**Hand-over after the customer visit: pressure cap for car radiators**

The customer builds radiators for ordinary cars. They need a bayonet pressure cap that shuts the filler neck, lets surplus coolant out to the overflow tank and lets it back on cooling. Volume is 1,000,000 a year. It is a cheap part, so cost matters a great deal.

**The neck (SAE J164, small size, mm)**
- Outside 56.39–56.77; bore 41.15–41.53; seat bead 30.7–31.0 across; throat below it 28.3.
- Locked, the cams lie 5.46–5.72 below the rim and 13.75–14.0 above the seat.
- Safety stop 55° from the notches, lock stop 125°. The cams drop about 2.3 between them.

**What the standard asks of the cap (mm)**
- Lugs 20.83–21.84 wide, tips 50.80–52.32 apart.
- Skirt 57.15–57.79 inside.
- Lug face to extended lower seal 14.73–15.62.
- Locking pushes the pressure valve back 0.7–1.9.

**Function**
- Pressure relief opens at 97–124 kPa.
- Return stays shut at rest and opens at 1–7 kPa below atmosphere.
- At the safety stop, pressure must leave by the neck's side port, not at the user's hand.
- Locking torque up to 2.5 N m, dry. Pressing past the safety stop takes up to 200 N.
- It survives a 250 N push from a palm.
- Garages complain of rubber torn by repeated opening. That must stop.

**Surroundings**
- Glycol coolant, -40 to 130 °C.
- Within an 80 mm circle, and no more than 5 mm above the rim when locked, because of the bonnet.
- Up to 90 g.

Processes and suppliers are open.

---

**What the neck and the hand demand**

The cap has two seals at different depths: one on the seat, one on the rim. Between safety stop and lock the shell drops 2.3 mm. The lower seal must leave the seat in that distance while the upper one stays on the rim.

The mean seat is 30.85 mm across, or 747 mm². The class of 97–124 kPa therefore needs 72–93 N on the valve. I aim for 82 N.

**1. The shell turns; the seals stand still**

If the seals were fixed to the shell, the lower one would touch its seat for about the last 1.25 mm of the 2.3 mm drop. On an even ramp that is 38° of turn, which drags it 15.4 × 0.66 = 10 mm round the seat. That is the tearing the garages see. So the shell runs on a separate core. A dished brass washer passes through its 14.8 mm hole, with 0.15 mm of play under the shell's floor and about 0.1 mm above it. Brass on stainless resists galling at the hole. The springs' thrust runs on the disc spring, which is stainless like the shell, so wear there is to be tested.

**2. A disc spring follows the rim**

The upper seal must give about 2.8 mm at lock and still press at the safety stop. A plain rubber ring squeezed by 30% would have to be about 9 mm thick. Locked, it would put the cap's top some 7 mm above the rim, and the limit is 5.

Instead, a 0.2 mm disc of hard 301 stainless presses a 1.2 mm EPDM gasket. The disc has two cones, and its bead, lowest at 46 mm across once rounded, lies over the rim. The gasket's free face is 2.78 mm above the lug face, and the rim at the safety stop is 5.59 - 2.3 = 3.29 mm above it. The rounded bead stands 0.13 mm off the free gasket, so about 0.4 mm of preload is left. The locked load is estimated at 75 N, to be tested.

**3. A soft pressure spring round a bell**

The valve slides on a 14 mm bell, whose flange catches it off the neck. Total travel is 3 mm. Locking uses 1.15–1.4 mm, so at least 1.6 mm of lift remains.

The spring is 2.1 mm wire, 24 mm outside, with 2.5 active coils and 27.5 mm free length.
- Rate: 73,000 × 2.1⁴ / (8 × 21.9³ × 2.5) = 6.8 N/mm.
- Locked: 12.1 mm × 6.8 = 82 N. At full lift: 94 N.

A 2.4 mm wire would give 12 N/mm and add 28 kPa between opening and full lift. The chosen wire adds 16 kPa.

**4. One unbroken sheet under pressure**

A plate with a separately fastened seal holder would need its joint sealed. Here the seal retainer is one 0.46 mm sheet from the vacuum seat to beyond the neck's seat. The valve plate is crimped round its edge, and that crimp has nothing to seal.

The retainer's boss bulges from 24 to 26.5 mm. This holds the lower seal on, and passes the 28.3 mm throat. The seal is flat from 26.8 to 37 mm, so it covers the bead.

**5. A return valve that is shut at rest**

A loose hanging valve costs less, but stands open until a surge closes it. The brief wants it shut, so a 0.4 mm wire spring holds it up with 1.2 mm × 0.48 N/mm = 0.58 N. Over a 13 mm sealing ridge (133 mm²) that opens at 4.3 kPa. Full 1.5 mm lift needs about 10 kPa.

Coolant enters the bell by two 3 mm vents, which stay above the plate's hub at full lift. It leaves by four 2 mm ports.

**6. Lugs and grip**

The shell is 0.91 mm stainless 304. At full lift the two lugs share 94 N plus up to 90 N from the disc, so 92 N each. With the load at the tip, 4.15 mm from mid-wall, and 16.6 mm of flat lug, bending is 92 × 4.15 / (16.6 × 0.91² / 6) = 167 MPa. A disc spring formed 0.1 mm out could reach an estimated 140 N, which takes the lug to about 210 MPa, around the annealed proof strength. Disc springs are therefore load-tested. At the safety stop, 124 kPa inside the 46 mm bead would put 206 N on the two lugs, or 187 MPa. At 130 °C the annealed proof strength is only about 160 MPa, so the lugs lean on the hardening from drawing and folding. Their hot strength must be worked out from the formed wall before release, or the shell made thicker.

Four lobes, 70 mm across opposite tips, give the fingers a hold. A die-cast zinc shell at 2 mm wall would weigh about 59 g against 32 g, and bring the cap to 100 g.

**7. Closing the rivet's path**

The centre rivet joins the core, and its hole bypasses the upper gasket. A bought O-ring, 5.5 × 1.5 mm, sits in a conical dimple in the gasket support, pressed against the rivet's shoulder and the disc spring.

**Making a million a year**

- **Shell:** 304, blanked, drawn, pierced, trimmed and tumbled; lugs folded and sized in a cam die. It needs one thickness, inside corners near two thicknesses, and relief notches beside the lugs.
- **Gasket support, bell, valve plate, seal retainer:** 304, blanked, drawn, pierced and tumbled. The retainer's boss is drawn straight, then flattened to make it bulge.
- **Top washer, vacuum disc, spring cup:** brass C260, pressed and tumbled.
- **Centre rivet, vacuum stem:** brass C260, cold headed, with ends ductile enough to set.
- **Disc spring:** hard 301 strip, pressed with 3 mm bends, burrs away from the rubber. The die must allow for springback and be tuned at try-out.
- **Coil springs:** 301 wire, closed ends, not ground.
- **Upper gasket:** die-cut EPDM sheet.
- **Lower seal, vacuum gasket:** compression-moulded EPDM, flash off the sealing faces.
- **Bought:** the O-ring.

**Building it upside down**

1. Stand the rivet on its head. Add washer, shell, disc spring and O-ring. The 48 mm disc and 50.5 mm gasket pass between lug tips 51.5 mm apart.
2. Stretch the upper gasket onto its support and fit both.
3. Add pressure spring and valve plate. Press them down with the bell and flare the rivet's tail.
4. Separately, put gasket and disc on the vacuum stem and stake it. Pass it through the retainer, add spring and cup, and stake the top.
5. Lay this insert in the plate. Slide a split anvil between plate and shell, and crimp the rim.
6. Stretch on the lower seal. Test opening pressure, vacuum action and leakage.

**Check against the brief**

Two changes named below are not yet in the model: it still has the weaker disc spring and uncoated sliding faces.

- **Relief, 97–124 kPa:** to be tested; calculated at 107–112 kPa over the neck's tolerances with a wire shear modulus of 73 GPa. Wire at 81.5 GPa would reach 125 kPa in the worst corner, so free length is set from the first batch.
- **Return, 1–7 kPa:** met by calculation, 4.3 kPa; a spring holds it shut at rest, with tightness to be tested.
- **Lugs:** met, 21.5 mm wide and 51.5 mm apart.
- **Skirt, 57.15–57.79 mm:** missed in part. It is 57.7 at the edge, and its 1° draft leaves 57.7 - 2 × 5.7 × tan 1° = 57.5 mm under the top corner, where 3° would leave only 57.1. But the bulges over the lugs are 58.9 apart, and the hollow grip lobes 68.2 across inside. Question to the buyer: may both stay, as the bulges keep the neck's cams off the lugs' bends and the lobes give the grip?
- **Reach, 14.73–15.62 mm:** met, 15.15–15.4 over the core's play. The seal's outer lip ends level with its face, as a lip 0.3 mm below it would hang to about 15.7.
- **Valve push-back, 0.7–1.9 mm:** met, 1.15–1.4.
- **Neck bore and throat:** met, 38 mm in 41.15 and 26.5 mm in 28.3.
- **Venting at the safety stop:** missed in part. The lower seal's face stands about 1 mm clear and the top stays shut, but only to an estimated 85 kPa on a mid-size neck. Above that, or on the shallowest neck, some coolant leaves under the skirt. The cap must still be opened cold. Before release, to keep scalding coolant off the hand, the disc spring must press about 124 / 85 = 1.5 times as hard at this stop, and harder still for the shallowest neck, so that the top stays shut at 124 kPa. Its new shape has to be worked out and tested, as it can raise the pressing force, the torque and the lugs' stress; its peak must stay at 90 N, for 1.5 times that would put (94 + 135) / 2 = 115 N on each lug, or 208 MPa, and leave nothing for forming errors.
- **Torque, 2.5 N m:** to be tested. With friction 0.25 and ramp slope 0.07, 157 N × (0.32 × 27 mm + 0.25 × 10 mm) = 1.75 N m. Dry stainless can exceed a friction of 0.38, where this sum passes 2.5 N m, so the lugs' faces and the disc spring's hub need a dry-film coating.
- **Press, 200 N:** to be tested; estimated 160 N.
- **Palm, 250 N:** to be tested. Pressed on a bench, the spring takes 94 N and the bell up to 156 N; the bell's roof is the doubtful place, and its bending stress is still to be worked out. On the neck, the shell's top should meet the disc spring over the rim first.
- **Torn rubber:** cause removed, since the seals do not turn; life to be tested.
- **Coolant, -40 to 130 °C:** EPDM, stainless and brass chosen for it; to be tested.
- **Size:** met, 70 mm across and at most 3.3 mm above the rim.
- **Mass, 90 g:** met, about 73 g from the volumes.
- **Cost:** not costed. Seventeen pieces is many for a cheap part; pressing and heading keep each one simple. Pieces, tools and assembly have to be priced before release.

design.py (build123d, millimetres) builds the pieces and their assembly, and ends with product, the parts list, where each made piece names the folder of its shop programs. Its other words: bodies: what moves as one, the first standing still; joins: how the copies of a body hold; joints: a tree, each at 0 in the pose drawn; stops: copies that meet at the end of a range; springs: their two ends; order: each copy with the way it comes from, and how far; show: about six seconds of the product at work; set: formed after fitting; part_of: the larger machine; yearly: how many are made in a year; spec: the ratings, loads, sizes and flows of such a product; turn: leaves its place by turning.

FILE: design.py
"""Bayonet radiator cap of the 97 to 124 kPa class, with a pressure valve and a vacuum return valve."""
from math import cos, radians, sin, tan

from build123d import *


RATED_BAR = 1.24  # the top of its class
PALM_NEWTONS = 250  # a hand pressing the cap down
SAFETY_TURN, LOCK_TURN = 55, 125  # clockwise from the neck's notches to its safety lands and its stops

# Faces that mate with the SAE J164 small filler neck
LUG_W = 21.5
LUG_GAP = 51.5  # between the lugs' tips
SKIRT_BORE = 57.7  # at the skirt's edge
REACH = 15.3  # lug face to the lower seal's face
LOCKED_REACH = 13.9  # the same on the neck, from its cam to its seat

# Shell
SHELL_T = 0.91
SKIRT_DEPTH, SKIRT_DRAFT = 8.5, 1
EDGE_R = 2.8
LOBE_AT, LOBE_ANGLE, LOBE_R, LOBE_FLANK, LOBE_BLEND = 30.5, 30, 4.5, 42, 13
BULGE, BULGE_W, BULGE_R = 0.6, 30, 6  # the wall stands out over each lug
LUG_ROOT, LUG_DEPTH, LUG_BEND_R = 7, 9.7, 1
LEAD_L, LEAD_ANGLE, LEAD_R = 4, 10, 10  # the lug's leading end dips to ride onto the cam; its heel catches the safety stop
NOTCH_W, NOTCH_H, NOTCH_RUN, NOTCH_R, NOTCH_BLEND = 1.5, 2.4, 3.5, 0.5, 4
RECESS_FLOOR_D, RECESS_TOP_D, RECESS_DEPTH, RECESS_R = 25.5, 28, 2, 1.5
SHELL_HOLE_D = 14.8  # runs on the washer's dish
END_PLAY = 0.15  # above and below the shell's floor, so that it turns freely
DRAW_DEPTH = 15  # of the drawing die

# Top washer, centre rivet and its O-ring
WASHER_T = 0.46
WASHER_D, DISH_FLOOR_D, DISH_TOP_D, DISH_R = 22.5, 12.8, 14.3, 1
RIVET_HEAD_D, RIVET_HEAD_H, RIVET_EDGE_R = 7.5, 1, 0.4
SHOULDER_D, SHOULDER_HOLE_D, RIVET_LEAD = 5.6, 5.7, 0.2  # pilots the washer, disc spring and O-ring
RIVET_D, RIVET_BORE, FLARE_D, FLARE_H = 4.1, 2.6, 6.2, 0.7  # the tail clamps support and bell to the shoulder
ORING_BORE, ORING_CORD = 5.5, 1.5

# Disc spring, upper gasket and its support
DISC_T, DISC_D, DISC_HUB_D, DISC_BEND_R = 0.2, 48, 25, 3
KNEE_D, KNEE_DROP = 41, 0.7  # between its shallow inner cone and its steep outer one
DISC_BEAD_D, DISC_DROP, DISC_LIP = 45, 1.7, 0.25  # the bead holds the gasket on the neck's rim from the safety stop to the lock
GASKET_T, GASKET_D, GASKET_BORE = 1.2, 50.5, 26  # stretched onto the support, and squeezed only on the neck
SUPPORT_T, SUPPORT_D, SUPPORT_R = 0.76, 38, 0.8  # enters the neck's bore
SUPPORT_HUB_D, SUPPORT_STEP_D = 24.8, 25.8  # the step centres the spring inside it and the gasket round it
GLAND_FLOOR_D, GLAND_TOP_D, GLAND_DEPTH = 7.6, 11.2, 1.2  # its cone crushes the O-ring against rivet and disc spring

# Bell and pressure spring
BELL_T, BELL_D, BELL_R, FLANGE_D = 0.61, 14, 0.65, 17.5
VENT_D, VENT_DROP = 3, 4.5  # lets returning coolant into the bell
VALVE_TRAVEL = 3  # locking takes up to 1.4, the rest is lift
SPRING_WIRE, SPRING_D, SPRING_COILS, SPRING_FREE = 2.1, 24, 2.5, 27.5  # 82 N when locked, for 110 kPa

# Valve plate, seal retainer and lower seal
PLATE_D, PLATE_FLOOR_D, PLATE_RIM_H = 38, 30, 1.5
PLATE_T, CRIMP_D = 0.46, 34.2  # the rim is closed to this under the retainer's flange
HUB_BORE, HUB_HOLE_D = 18.2, 14.9  # slide on the bell's flange and wall
RETAINER_T, RETAINER_D = 0.46, 36.2
BOSS_WAIST_D, BOSS_H, BOSS_LEAN = 24, 3.3, 45  # bulges to 26.5, to keep the seal on and clear the neck's throat
CROWN_D, CROWN_H = 18, 2.5  # centres the retainer in the hub
PORT_D, PORT_AT, PORTS, PORT_ANGLE = 2, 4.6, 4, 45
SEAL_D, SEAL_EDGE = 37, 0.8
SEAL_T, SEAL_BACK_D = 2.5, 33
SEAL_BORE, SEAL_BORE_H = 23.2, 0.7  # stretched onto the boss
BEND_R = 0.5  # restruck corners of the small pressings

# Vacuum valve
VAC_DISC_T, VAC_DISC_D, VAC_DISC_H = 0.38, 15, 1.8
VAC_GASKET_T, VAC_GASKET_D, VAC_SEAT_D, VAC_BEAD_R = 1.5, 15, 13, 0.8
VAC_SQUEEZE = 0.3  # of the gasket under the stem's collar
STEM_D, STEM_HOLE_D, COLLAR_D, COLLAR_H, COLLAR_R = 3, 3.3, 5, 0.6, 0.2
SPIGOT_D, STAKE_D, STAKE_H = 2.1, 2.8, 0.5
CUP_T, CUP_D = 0.3, 7
VAC_WIRE, VAC_SPRING_D, VAC_COILS, VAC_FREE, VAC_FITTED = 0.4, 5, 5, 6.7, 5.5  # opens at 4 kPa
VAC_TRAVEL = 1.5

SKIRT_R = SKIRT_BORE / 2 + SHELL_T
DISH_DEPTH = SHELL_T + 2 * END_PLAY
SHOULDER_L = WASHER_T + DISC_T + GLAND_DEPTH
GRIP = SHOULDER_L + SUPPORT_T + BELL_T
SUPPORT_DROP = DISC_DROP + GASKET_T
LOCKED_LIFT = REACH - END_PLAY - LOCKED_REACH

# Heights above the floor, on which the retainer's boss stands
TOP_Z = BOSS_H - SEAL_T + REACH + LUG_DEPTH - SHELL_T
WASHER_Z = TOP_Z - RECESS_DEPTH - SHELL_T - END_PLAY
DISC_Z = WASHER_Z - DISC_T
SUPPORT_Z = DISC_Z - SUPPORT_T
PLATE_Z = BOSS_H + RETAINER_T
SPRING_Z = PLATE_Z + PLATE_T
CROWN_Z = PLATE_Z + CROWN_H
BELL_Z = CROWN_Z + VALVE_TRAVEL
CUP_Z = CROWN_Z + VAC_FITTED
VAC_Z = CROWN_Z - RETAINER_T - VAC_BEAD_R - VAC_GASKET_T

BELL_H = SUPPORT_Z - GLAND_DEPTH - BELL_Z
HUB_H = CROWN_H + VALVE_TRAVEL + BELL_T
SPRING_FITTED = SUPPORT_Z - SPRING_Z
STEM_L = CUP_Z - VAC_Z
COLLAR_AT = VAC_GASKET_T - VAC_SQUEEZE


def sheet_section(points, t, inside_radii):
    """Half section of a round pressing, from the corners of its underside, listed from the axis outward."""
    p = [Vector(point) for point in points]
    turns_up = [(b - a).cross(c - b).Z > 0 for a, b, c in zip(p, p[1:], p[2:])]
    with BuildSketch(Plane.XZ) as half:
        with BuildLine():
            FilletPolyline(points, radius=[r + t if up else r for r, up in zip(inside_radii, turns_up)])
            offset(amount=t, side=Side.LEFT)
        make_face()
    return half.sketch


def ring(outer, bore, height):
    with BuildPart() as part:
        with BuildSketch():
            Circle(outer / 2)
            Circle(bore / 2, mode=Mode.SUBTRACT)
        extrude(amount=height)
    return part.part


def skirt_outline(inset):
    """The skirt at its edge: a circle with a bulge over each lug, and four grip lobes."""
    r, flank = SKIRT_R - inset, radians(LOBE_FLANK)
    apex, root = LOBE_AT + (LOBE_R - inset) / sin(flank), r - LOBE_R
    half_base = (apex - root) * tan(flank)
    with BuildSketch() as lobe:
        Polygon((root, -half_base), (apex, 0), (root, half_base), align=None)
        fillet(lobe.vertices().sort_by(Axis.X)[-1], LOBE_R - inset)
    with BuildSketch() as plan:
        Circle(r + BULGE)
        Rectangle(BULGE_W - 2 * inset, 3 * r, mode=Mode.INTERSECT)
        fillet(plan.vertices(), BULGE_R - inset)
        Circle(r)
        for angle in (LOBE_ANGLE, -LOBE_ANGLE):
            with PolarLocations(0, 2, angle):
                add(lobe.sketch)
        roots = [v for v in plan.vertices() if abs(Vector(v).length - r) < 0.01 and abs(v.Y) > 1]
        fillet(roots, LOBE_BLEND + inset)
    return plan.sketch


def shell_form(inset):
    """The solid within the drawn cup's outside (inset 0) or inside (inset SHELL_T)."""
    wall = Vector((RECESS_TOP_D - RECESS_FLOOR_D) / 2, RECESS_DEPTH)
    shift = inset * wall.Y / (wall.X + wall.length)
    with BuildPart() as form:
        with BuildSketch(Plane.XY.offset(-DRAW_DEPTH)):
            add(skirt_outline(inset))
        extrude(amount=DRAW_DEPTH - inset)
        draft(form.faces().sort_by(Axis.Z)[1:-1], Plane.XY.offset(-SKIRT_DEPTH), SKIRT_DRAFT)
        fillet(form.edges().group_by(Axis.Z)[-1], EDGE_R - inset)
        with Locations((0, 0, -inset - RECESS_DEPTH / 2)):
            Cone(RECESS_FLOOR_D / 2 + shift, RECESS_TOP_D / 2 + shift, RECESS_DEPTH, mode=Mode.SUBTRACT)
        floor, mouth = form.edges(Select.LAST).filter_by(GeomType.CIRCLE).sort_by(Axis.Z)
        fillet(floor, RECESS_R + inset)
        fillet(mouth, RECESS_R + SHELL_T - inset)
    return form.part


def trimmed_shell(lug_end):
    """The cup, pierced, trimmed and notched, with its lugs straight down to lug_end."""
    x, notch_z, far = LUG_W / 2, NOTCH_H - SKIRT_DEPTH, 2 * SKIRT_R
    with BuildPart() as shell:
        add(shell_form(0))
        add(shell_form(SHELL_T), mode=Mode.SUBTRACT)
        Hole(SHELL_HOLE_D / 2)
        with BuildSketch(Plane.XZ) as trim:
            Polygon((0, -far), (far, -far), (far, -SKIRT_DEPTH), (x + NOTCH_RUN, -SKIRT_DEPTH),
                    (x + NOTCH_W, notch_z), (x, notch_z), (x, -lug_end), (0, -lug_end), align=None)
            fillet(trim.vertices().sort_by_distance((x + NOTCH_RUN, -SKIRT_DEPTH))[0], NOTCH_BLEND)
            fillet(trim.vertices().group_by(Axis.Y)[-1], NOTCH_R)
            mirror(about=Plane.YZ)
        extrude(amount=far, both=True, mode=Mode.SUBTRACT)
    return shell.part


def lug_form(inset):
    """The solid within the front lug's outside (inset 0) or inside (inset SHELL_T), taken all round."""
    r = SKIRT_R + BULGE - inset + (DRAW_DEPTH - SKIRT_DEPTH) * tan(radians(SKIRT_DRAFT))
    lead = radians(LEAD_ANGLE)
    x, z = LEAD_L - LUG_W / 2 - inset * tan(lead / 2), inset - LUG_DEPTH
    with BuildPart() as form:
        with BuildSketch(Plane.XY.offset(-DRAW_DEPTH)):
            Circle(r)
        extrude(amount=DRAW_DEPTH - LUG_ROOT, taper=SKIRT_DRAFT)
        with BuildSketch(Plane.XZ) as side:
            Polygon((x, z), (r, z), (r, 0), (x - r, 0), (x - r, z - r * tan(lead)), align=None)
            fillet(side.vertices().sort_by_distance((x, z))[0], LEAD_R + inset)
        extrude(amount=r, both=True, mode=Mode.INTERSECT)
        fold = form.edges().filter_by(GeomType.LINE, reverse=True).sort_by(Axis.Z)[:-1]
        fillet(fold, LUG_BEND_R + SHELL_T - inset)
    return form.part


def make_shell():
    with BuildPart() as lug:
        add(lug_form(0))
        add(lug_form(SHELL_T), mode=Mode.SUBTRACT)
        Hole(LUG_GAP / 2)
        with Locations((0, -SKIRT_R)):
            Box(LUG_W, SKIRT_R, 2 * DRAW_DEPTH, mode=Mode.INTERSECT)
    with BuildPart() as shell:
        add(trimmed_shell(LUG_ROOT))
        with PolarLocations(0, 2):
            add(lug.part)
    return shell.part


def make_top_washer():
    """Its dish reaches through the shell, and is the journal on which the shell turns."""
    points = [(SHOULDER_HOLE_D / 2, 0), (DISH_FLOOR_D / 2, 0), (DISH_TOP_D / 2, DISH_DEPTH), (WASHER_D / 2, DISH_DEPTH)]
    with BuildPart() as washer:
        revolve(sheet_section(points, WASHER_T, [DISH_R, DISH_R]), Axis.Z)
    return washer.part


def make_centre_rivet():
    with BuildPart() as rivet:
        with BuildSketch():
            Circle(RIVET_HEAD_D / 2)
        extrude(amount=RIVET_HEAD_H)
        with BuildSketch():
            Circle(SHOULDER_D / 2)
        extrude(amount=-SHOULDER_L)
        chamfer(rivet.edges().group_by(Axis.Z)[0], RIVET_LEAD)
        with BuildSketch():
            Circle(RIVET_D / 2)
        extrude(amount=-GRIP)
        with BuildSketch(Plane.XY.offset(-GRIP)):  # hollow tail, rolled over inside the bell
            Circle(FLARE_D / 2)
            Circle(RIVET_BORE / 2, mode=Mode.SUBTRACT)
        extrude(amount=-FLARE_H)
        ends = rivet.edges().group_by(Axis.Z)
        fillet(ends[0] + ends[-1], RIVET_EDGE_R)
    return rivet.part


def make_rivet_o_ring():
    with BuildPart() as o_ring:
        Torus((ORING_BORE + ORING_CORD) / 2, ORING_CORD / 2)
    return o_ring.part


def make_disc_spring():
    """Its inner cone passes through flat as the cap locks, which keeps the force level; its edge turns up off the gasket."""
    points = [(SHOULDER_HOLE_D / 2, 0), (DISC_HUB_D / 2, 0), (KNEE_D / 2, -KNEE_DROP),
              (DISC_BEAD_D / 2, -DISC_DROP), (DISC_D / 2, DISC_LIP - DISC_DROP)]
    with BuildPart() as disc:
        revolve(sheet_section(points, DISC_T, [DISC_BEND_R] * 3), Axis.Z)
    return disc.part


def make_upper_gasket():
    return ring(GASKET_D, GASKET_BORE, GASKET_T)


def make_gasket_support():
    """Its dimple is the O-ring's gland, its hub cups the pressure spring, and its flange carries the gasket off the neck."""
    points = [(RIVET_D / 2, -GLAND_DEPTH), (GLAND_FLOOR_D / 2, -GLAND_DEPTH), (GLAND_TOP_D / 2, 0),
              (SUPPORT_HUB_D / 2, 0), (SUPPORT_STEP_D / 2, -SUPPORT_DROP), (SUPPORT_D / 2, -SUPPORT_DROP)]
    with BuildPart() as support:
        revolve(sheet_section(points, SUPPORT_T, [SUPPORT_R] * 4), Axis.Z)
    return support.part


def make_bell():
    r, top = BELL_D / 2 - BELL_T, BELL_H - BELL_T
    points = [(RIVET_D / 2, top), (r, top), (r, 0), (FLANGE_D / 2, 0)]
    with BuildPart() as bell:
        revolve(sheet_section(points, BELL_T, [BELL_R, BELL_R]), Axis.Z)
        with BuildSketch(Plane.XZ), Locations((0, BELL_H - VENT_DROP)):
            Circle(VENT_D / 2)
        extrude(amount=BELL_D, both=True, mode=Mode.SUBTRACT)
    return bell.part


def make_pressure_spring():
    return ring(SPRING_D, SPRING_D - 2 * SPRING_WIRE, SPRING_FITTED)


def make_valve_plate(open_rim=0):
    """The hub hangs on the bell's flange and centres the spring. Before it is crimped, the rim hangs straight to open_rim."""
    r = PLATE_D / 2 - PLATE_T
    rim = [(r, -open_rim)] if open_rim else [(r, -RETAINER_T), (CRIMP_D / 2, -RETAINER_T)]
    points = [(HUB_HOLE_D / 2, HUB_H), (HUB_BORE / 2, HUB_H), (HUB_BORE / 2, 0), (PLATE_FLOOR_D / 2, 0), (r, PLATE_RIM_H), *rim]
    with BuildPart() as plate:
        revolve(sheet_section(points, PLATE_T, [BEND_R] * 5), Axis.Z)
    return plate.part


def make_seal_retainer(drawn_depth=0):
    """One unbroken sheet from the vacuum valve's seat to behind the lower seal. Its boss is first drawn straight, to drawn_depth."""
    crown, waist, depth = CROWN_D / 2 - RETAINER_T, BOSS_WAIST_D / 2, drawn_depth or BOSS_H
    lean = 0 if drawn_depth else radians(BOSS_LEAN)
    root = waist + BEND_R * (1 - tan(lean) - 1 / cos(lean))
    foot, seat = root + depth * tan(lean), CROWN_H + BOSS_H - depth
    points = [(STEM_HOLE_D / 2, seat), (crown, seat), (crown, -depth), (foot, -depth), (root, 0), (RETAINER_D / 2, 0)]
    with BuildPart() as retainer:
        revolve(sheet_section(points, RETAINER_T, [BEND_R] * 4), Axis.Z)
        with PolarLocations(PORT_AT, PORTS, PORT_ANGLE):
            Hole(PORT_D / 2)
    return retainer.part


def make_lower_seal():
    """Its bore snaps behind the retainer's boss, and its flat face meets the neck's seat bead."""
    bore, back = SEAL_BORE / 2, SEAL_BACK_D / 2
    mouth = bore + (SEAL_T - SEAL_BORE_H) * tan(radians(BOSS_LEAN))
    with BuildPart() as seal:
        with BuildSketch(Plane.XZ) as half:
            Polygon((bore, 0), (bore, -SEAL_BORE_H), (mouth, -SEAL_T), (SEAL_D / 2, -SEAL_T),
                    (SEAL_D / 2, SEAL_EDGE - SEAL_T), (back, -PLATE_T), (back, 0), align=None)
            fillet(half.vertices().sort_by_distance((bore, 0))[0], BEND_R)
        revolve(axis=Axis.Z)
    return seal.part


def make_vacuum_disc():
    r = VAC_DISC_D / 2 - VAC_DISC_T
    points = [(SPIGOT_D / 2, -VAC_DISC_T), (r, -VAC_DISC_T), (r, -VAC_DISC_H)]
    with BuildPart() as disc:
        revolve(sheet_section(points, VAC_DISC_T, [BEND_R]), Axis.Z)
    return disc.part


def make_vacuum_gasket():
    with BuildPart() as gasket:
        add(ring(VAC_GASKET_D, STEM_D, VAC_GASKET_T))
        with Locations((0, 0, VAC_GASKET_T)):  # sealing ridge round the ports
            Torus(VAC_SEAT_D / 2, VAC_BEAD_R)
    return gasket.part


def make_vacuum_stem():
    with BuildPart() as stem:
        with BuildSketch():
            Circle(STEM_D / 2)
        extrude(amount=STEM_L)
        with BuildSketch(Plane.XY.offset(COLLAR_AT)):
            Circle(COLLAR_D / 2)
        extrude(amount=COLLAR_H)
        fillet(stem.edges().filter_by(GeomType.CIRCLE).group_by(SortBy.RADIUS)[-1], COLLAR_R)
        for end, t in ((Plane.YX, VAC_DISC_T), (Plane.XY.offset(STEM_L), CUP_T)):  # staked at both ends
            with BuildSketch(end):
                Circle(SPIGOT_D / 2)
            extrude(amount=t)
            with BuildSketch(end.offset(t)):
                Circle(STAKE_D / 2)
            extrude(amount=STAKE_H)
        ends = stem.edges().group_by(Axis.Z)
        fillet(ends[0] + ends[-1], RIVET_EDGE_R)
    return stem.part


def make_vacuum_spring():
    return ring(VAC_SPRING_D, VAC_SPRING_D - 2 * VAC_WIRE, VAC_FITTED)


def make_spring_cup():
    """It traps the vacuum spring on the stem, and its rim ends the valve's travel."""
    r = CUP_D / 2 - CUP_T
    points = [(SPIGOT_D / 2, 0), (r, 0), (r, VAC_TRAVEL - VAC_FITTED)]
    with BuildPart() as cup:
        revolve(sheet_section(points, CUP_T, [BEND_R]), Axis.Z)
    return cup.part


if __name__ == "__main__":
    assembly = Compound(children=[
        Location((0, 0, TOP_Z)) * make_shell(),  # Shell-1
        Location((0, 0, WASHER_Z)) * make_top_washer(),  # Top washer-1
        Location((0, 0, WASHER_Z + WASHER_T)) * make_centre_rivet(),  # Centre rivet-1
        Location((0, 0, DISC_Z - GLAND_DEPTH / 2)) * make_rivet_o_ring(),  # Rivet O-ring-1
        Location((0, 0, DISC_Z)) * make_disc_spring(),  # Disc spring-1
        Location((0, 0, DISC_Z - SUPPORT_DROP)) * make_upper_gasket(),  # Upper gasket-1
        Location((0, 0, SUPPORT_Z)) * make_gasket_support(),  # Gasket support-1
        Location((0, 0, BELL_Z)) * make_bell(),  # Bell-1
        Location((0, 0, SPRING_Z)) * make_pressure_spring(),  # Pressure spring-1
        Location((0, 0, PLATE_Z)) * make_valve_plate(),  # Valve plate-1
        Location((0, 0, BOSS_H)) * make_seal_retainer(),  # Seal retainer-1
        Location((0, 0, BOSS_H)) * make_lower_seal(),  # Lower seal-1
        Location((0, 0, VAC_Z)) * make_vacuum_disc(),  # Vacuum disc-1
        Location((0, 0, VAC_Z)) * make_vacuum_gasket(),  # Vacuum gasket-1
        Location((0, 0, VAC_Z)) * make_vacuum_stem(),  # Vacuum stem-1
        Location((0, 0, CROWN_Z)) * make_vacuum_spring(),  # Vacuum spring-1
        Location((0, 0, CUP_Z)) * make_spring_cup(),  # Spring cup-1
    ])

UP, DOWN = [0, 0, 1], [0, 0, -1]
BRASS = {"material": "brass C260", "finish": "brass"}
STAINLESS = {"material": "stainless steel 304", "finish": "stainless steel"}
SPRING_STAINLESS = {"material": "stainless spring steel 301", "finish": "stainless steel"}
EPDM = {"material": "rubber EPDM", "finish": "black rubber"}

product = {
    "name": "Radiator pressure cap",
    "yearly": 1000000,
    "part_of": "car radiator",

    "pieces": {
        "Shell": {"folder": "shell", **STAINLESS},
        "Top washer": {"folder": "top_washer", **BRASS},
        "Centre rivet": {"folder": "centre_rivet", **BRASS, "set": True},
        "Rivet O-ring": {"bought": f"ORING {ORING_BORE}x{ORING_CORD}", **EPDM},
        "Disc spring": {"folder": "disc_spring", **SPRING_STAINLESS},
        "Upper gasket": {"folder": "upper_gasket", **EPDM},
        "Gasket support": {"folder": "gasket_support", **STAINLESS},
        "Bell": {"folder": "bell", **STAINLESS},
        "Pressure spring": {"folder": "pressure_spring", **SPRING_STAINLESS},
        "Valve plate": {"folder": "valve_plate", **STAINLESS, "set": True},
        "Seal retainer": {"folder": "seal_retainer", **STAINLESS},
        "Lower seal": {"folder": "lower_seal", **EPDM},
        "Vacuum disc": {"folder": "vacuum_disc", **BRASS},
        "Vacuum gasket": {"folder": "vacuum_gasket", **EPDM},
        "Vacuum stem": {"folder": "vacuum_stem", **BRASS, "set": True},
        "Vacuum spring": {"folder": "vacuum_spring", **SPRING_STAINLESS},
        "Spring cup": {"folder": "spring_cup", **BRASS},
    },

    "bodies": {
        # On the neck, the upper gasket and the disc spring's edge bend up from the rest of the core
        "core": ["Bell-1", "Gasket support-1", "Rivet O-ring-1", "Upper gasket-1", "Disc spring-1",
                 "Top washer-1", "Centre rivet-1", "Pressure spring-1"],
        "shell": ["Shell-1"],
        "pressure valve": ["Valve plate-1", "Seal retainer-1", "Lower seal-1", "Vacuum spring-1"],
        "vacuum valve": ["Vacuum stem-1", "Vacuum disc-1", "Vacuum gasket-1", "Spring cup-1"],
    },
    "joins": [
        ["Centre rivet-1", "Bell-1", "stake"],
        ["Valve plate-1", "Seal retainer-1", "crimp"],
        ["Vacuum stem-1", "Vacuum disc-1", "stake"],
        ["Vacuum stem-1", "Spring cup-1", "stake"],
    ],
    "joints": [
        # Free all round; on the neck, the cams draw the shell down, stop it and hold it by friction
        {"name": "turn", "type": "hinge", "on": "core", "moves": "shell", "at": [0, 0, TOP_Z - RECESS_DEPTH], "axis": UP},
        # Both valves can also spin, and rock a little to find their seats
        {"name": "relief", "type": "slide", "on": "core", "moves": "pressure valve",
         "at": [0, 0, BELL_Z], "axis": UP, "range": [0, VALVE_TRAVEL]},
        {"name": "vacuum", "type": "slide", "on": "pressure valve", "moves": "vacuum valve",
         "at": [0, 0, CROWN_Z], "axis": DOWN, "range": [0, VAC_TRAVEL]},
    ],
    "stops": [
        {"joint": "relief", "at": 0, "between": ["Valve plate-1", "Bell-1"]},
        {"joint": "relief", "at": VALVE_TRAVEL, "between": ["Seal retainer-1", "Bell-1"]},
        {"joint": "vacuum", "at": 0, "between": ["Vacuum gasket-1", "Seal retainer-1"]},
        {"joint": "vacuum", "at": VAC_TRAVEL, "between": ["Spring cup-1", "Seal retainer-1"]},
    ],
    "springs": [
        {"copy": "Pressure spring-1", "from": ["pressure valve", [0, 0, SPRING_Z]], "to": ["core", [0, 0, SUPPORT_Z]]},
        {"copy": "Vacuum spring-1", "from": ["pressure valve", [0, 0, CROWN_Z]], "to": ["vacuum valve", [0, 0, CUP_Z]]},
    ],
    "order": [
        # Built upside down on the rivet; the bell rides on the setting punch, which presses the spring down
        {"put": ["Centre rivet-1"]},
        *[{"put": [copy], "from": DOWN, "travel": 25} for copy in ("Top washer-1", "Shell-1", "Disc spring-1", "Rivet O-ring-1")],
        {"group": "top seal", "steps": [{"put": ["Gasket support-1"]}, {"put": ["Upper gasket-1"], "from": UP, "travel": 10}]},
        *[{"put": [copy], "from": DOWN, "travel": 25} for copy in ("@top seal", "Pressure spring-1", "Valve plate-1", "Bell-1")],
        {"group": "valve insert", "steps": [
            {"put": ["Vacuum stem-1"]},
            *[{"put": [copy], "from": DOWN, "travel": 10} for copy in ("Vacuum gasket-1", "Vacuum disc-1")],
            *[{"put": [copy], "from": UP, "travel": 20} for copy in ("Seal retainer-1", "Vacuum spring-1", "Spring cup-1")],
        ]},
        # One stroke closes the plate's rim, on a split anvil that slides in between plate and shell; the seal goes on last
        *[{"put": [copy], "from": DOWN, "travel": 20} for copy in ("@valve insert", "Lower seal-1")],
    ],
    "show": [
        {"move": {"turn": -SAFETY_TURN}, "seconds": 0.6},
        {"move": {"turn": -LOCK_TURN, "relief": LOCKED_LIFT}, "seconds": 1.2},
        {"move": {"relief": VALVE_TRAVEL}, "seconds": 0.7},
        {"move": {"relief": LOCKED_LIFT}, "seconds": 0.7},
        {"move": {"vacuum": VAC_TRAVEL}, "seconds": 0.6},
        {"move": {"vacuum": 0}, "seconds": 0.6},
        {"move": {"turn": -SAFETY_TURN, "relief": 0}, "seconds": 1.2},
        {"move": {"turn": 0}, "seconds": 0.6},
    ],
    "spec": {
        "size": [2 * (LOBE_AT * cos(radians(LOBE_ANGLE)) + LOBE_R), 2 * (SKIRT_R + BULGE), TOP_Z],
        "loads": [{"in": "Seal retainer-1", "bar": RATED_BAR},
                  {"on": "Shell-1", "newtons": PALM_NEWTONS, "way": DOWN}],
        # The radiator's pressure holds this passage shut, and its vacuum opens it; relief is past the neck's seat
        "flows": [{"of": "water and glycol", "bar": RATED_BAR, "bore": PORT_D,
                   "in": [0, (VAC_GASKET_D + CROWN_D) / 4 - RETAINER_T / 2, VAC_Z],
                   "out": [0, BELL_D / 2 - BELL_T, BELL_Z + BELL_H - VENT_DROP],
                   "open": {"vacuum": VAC_TRAVEL}, "shut": {"vacuum": 0}}],
    },
}
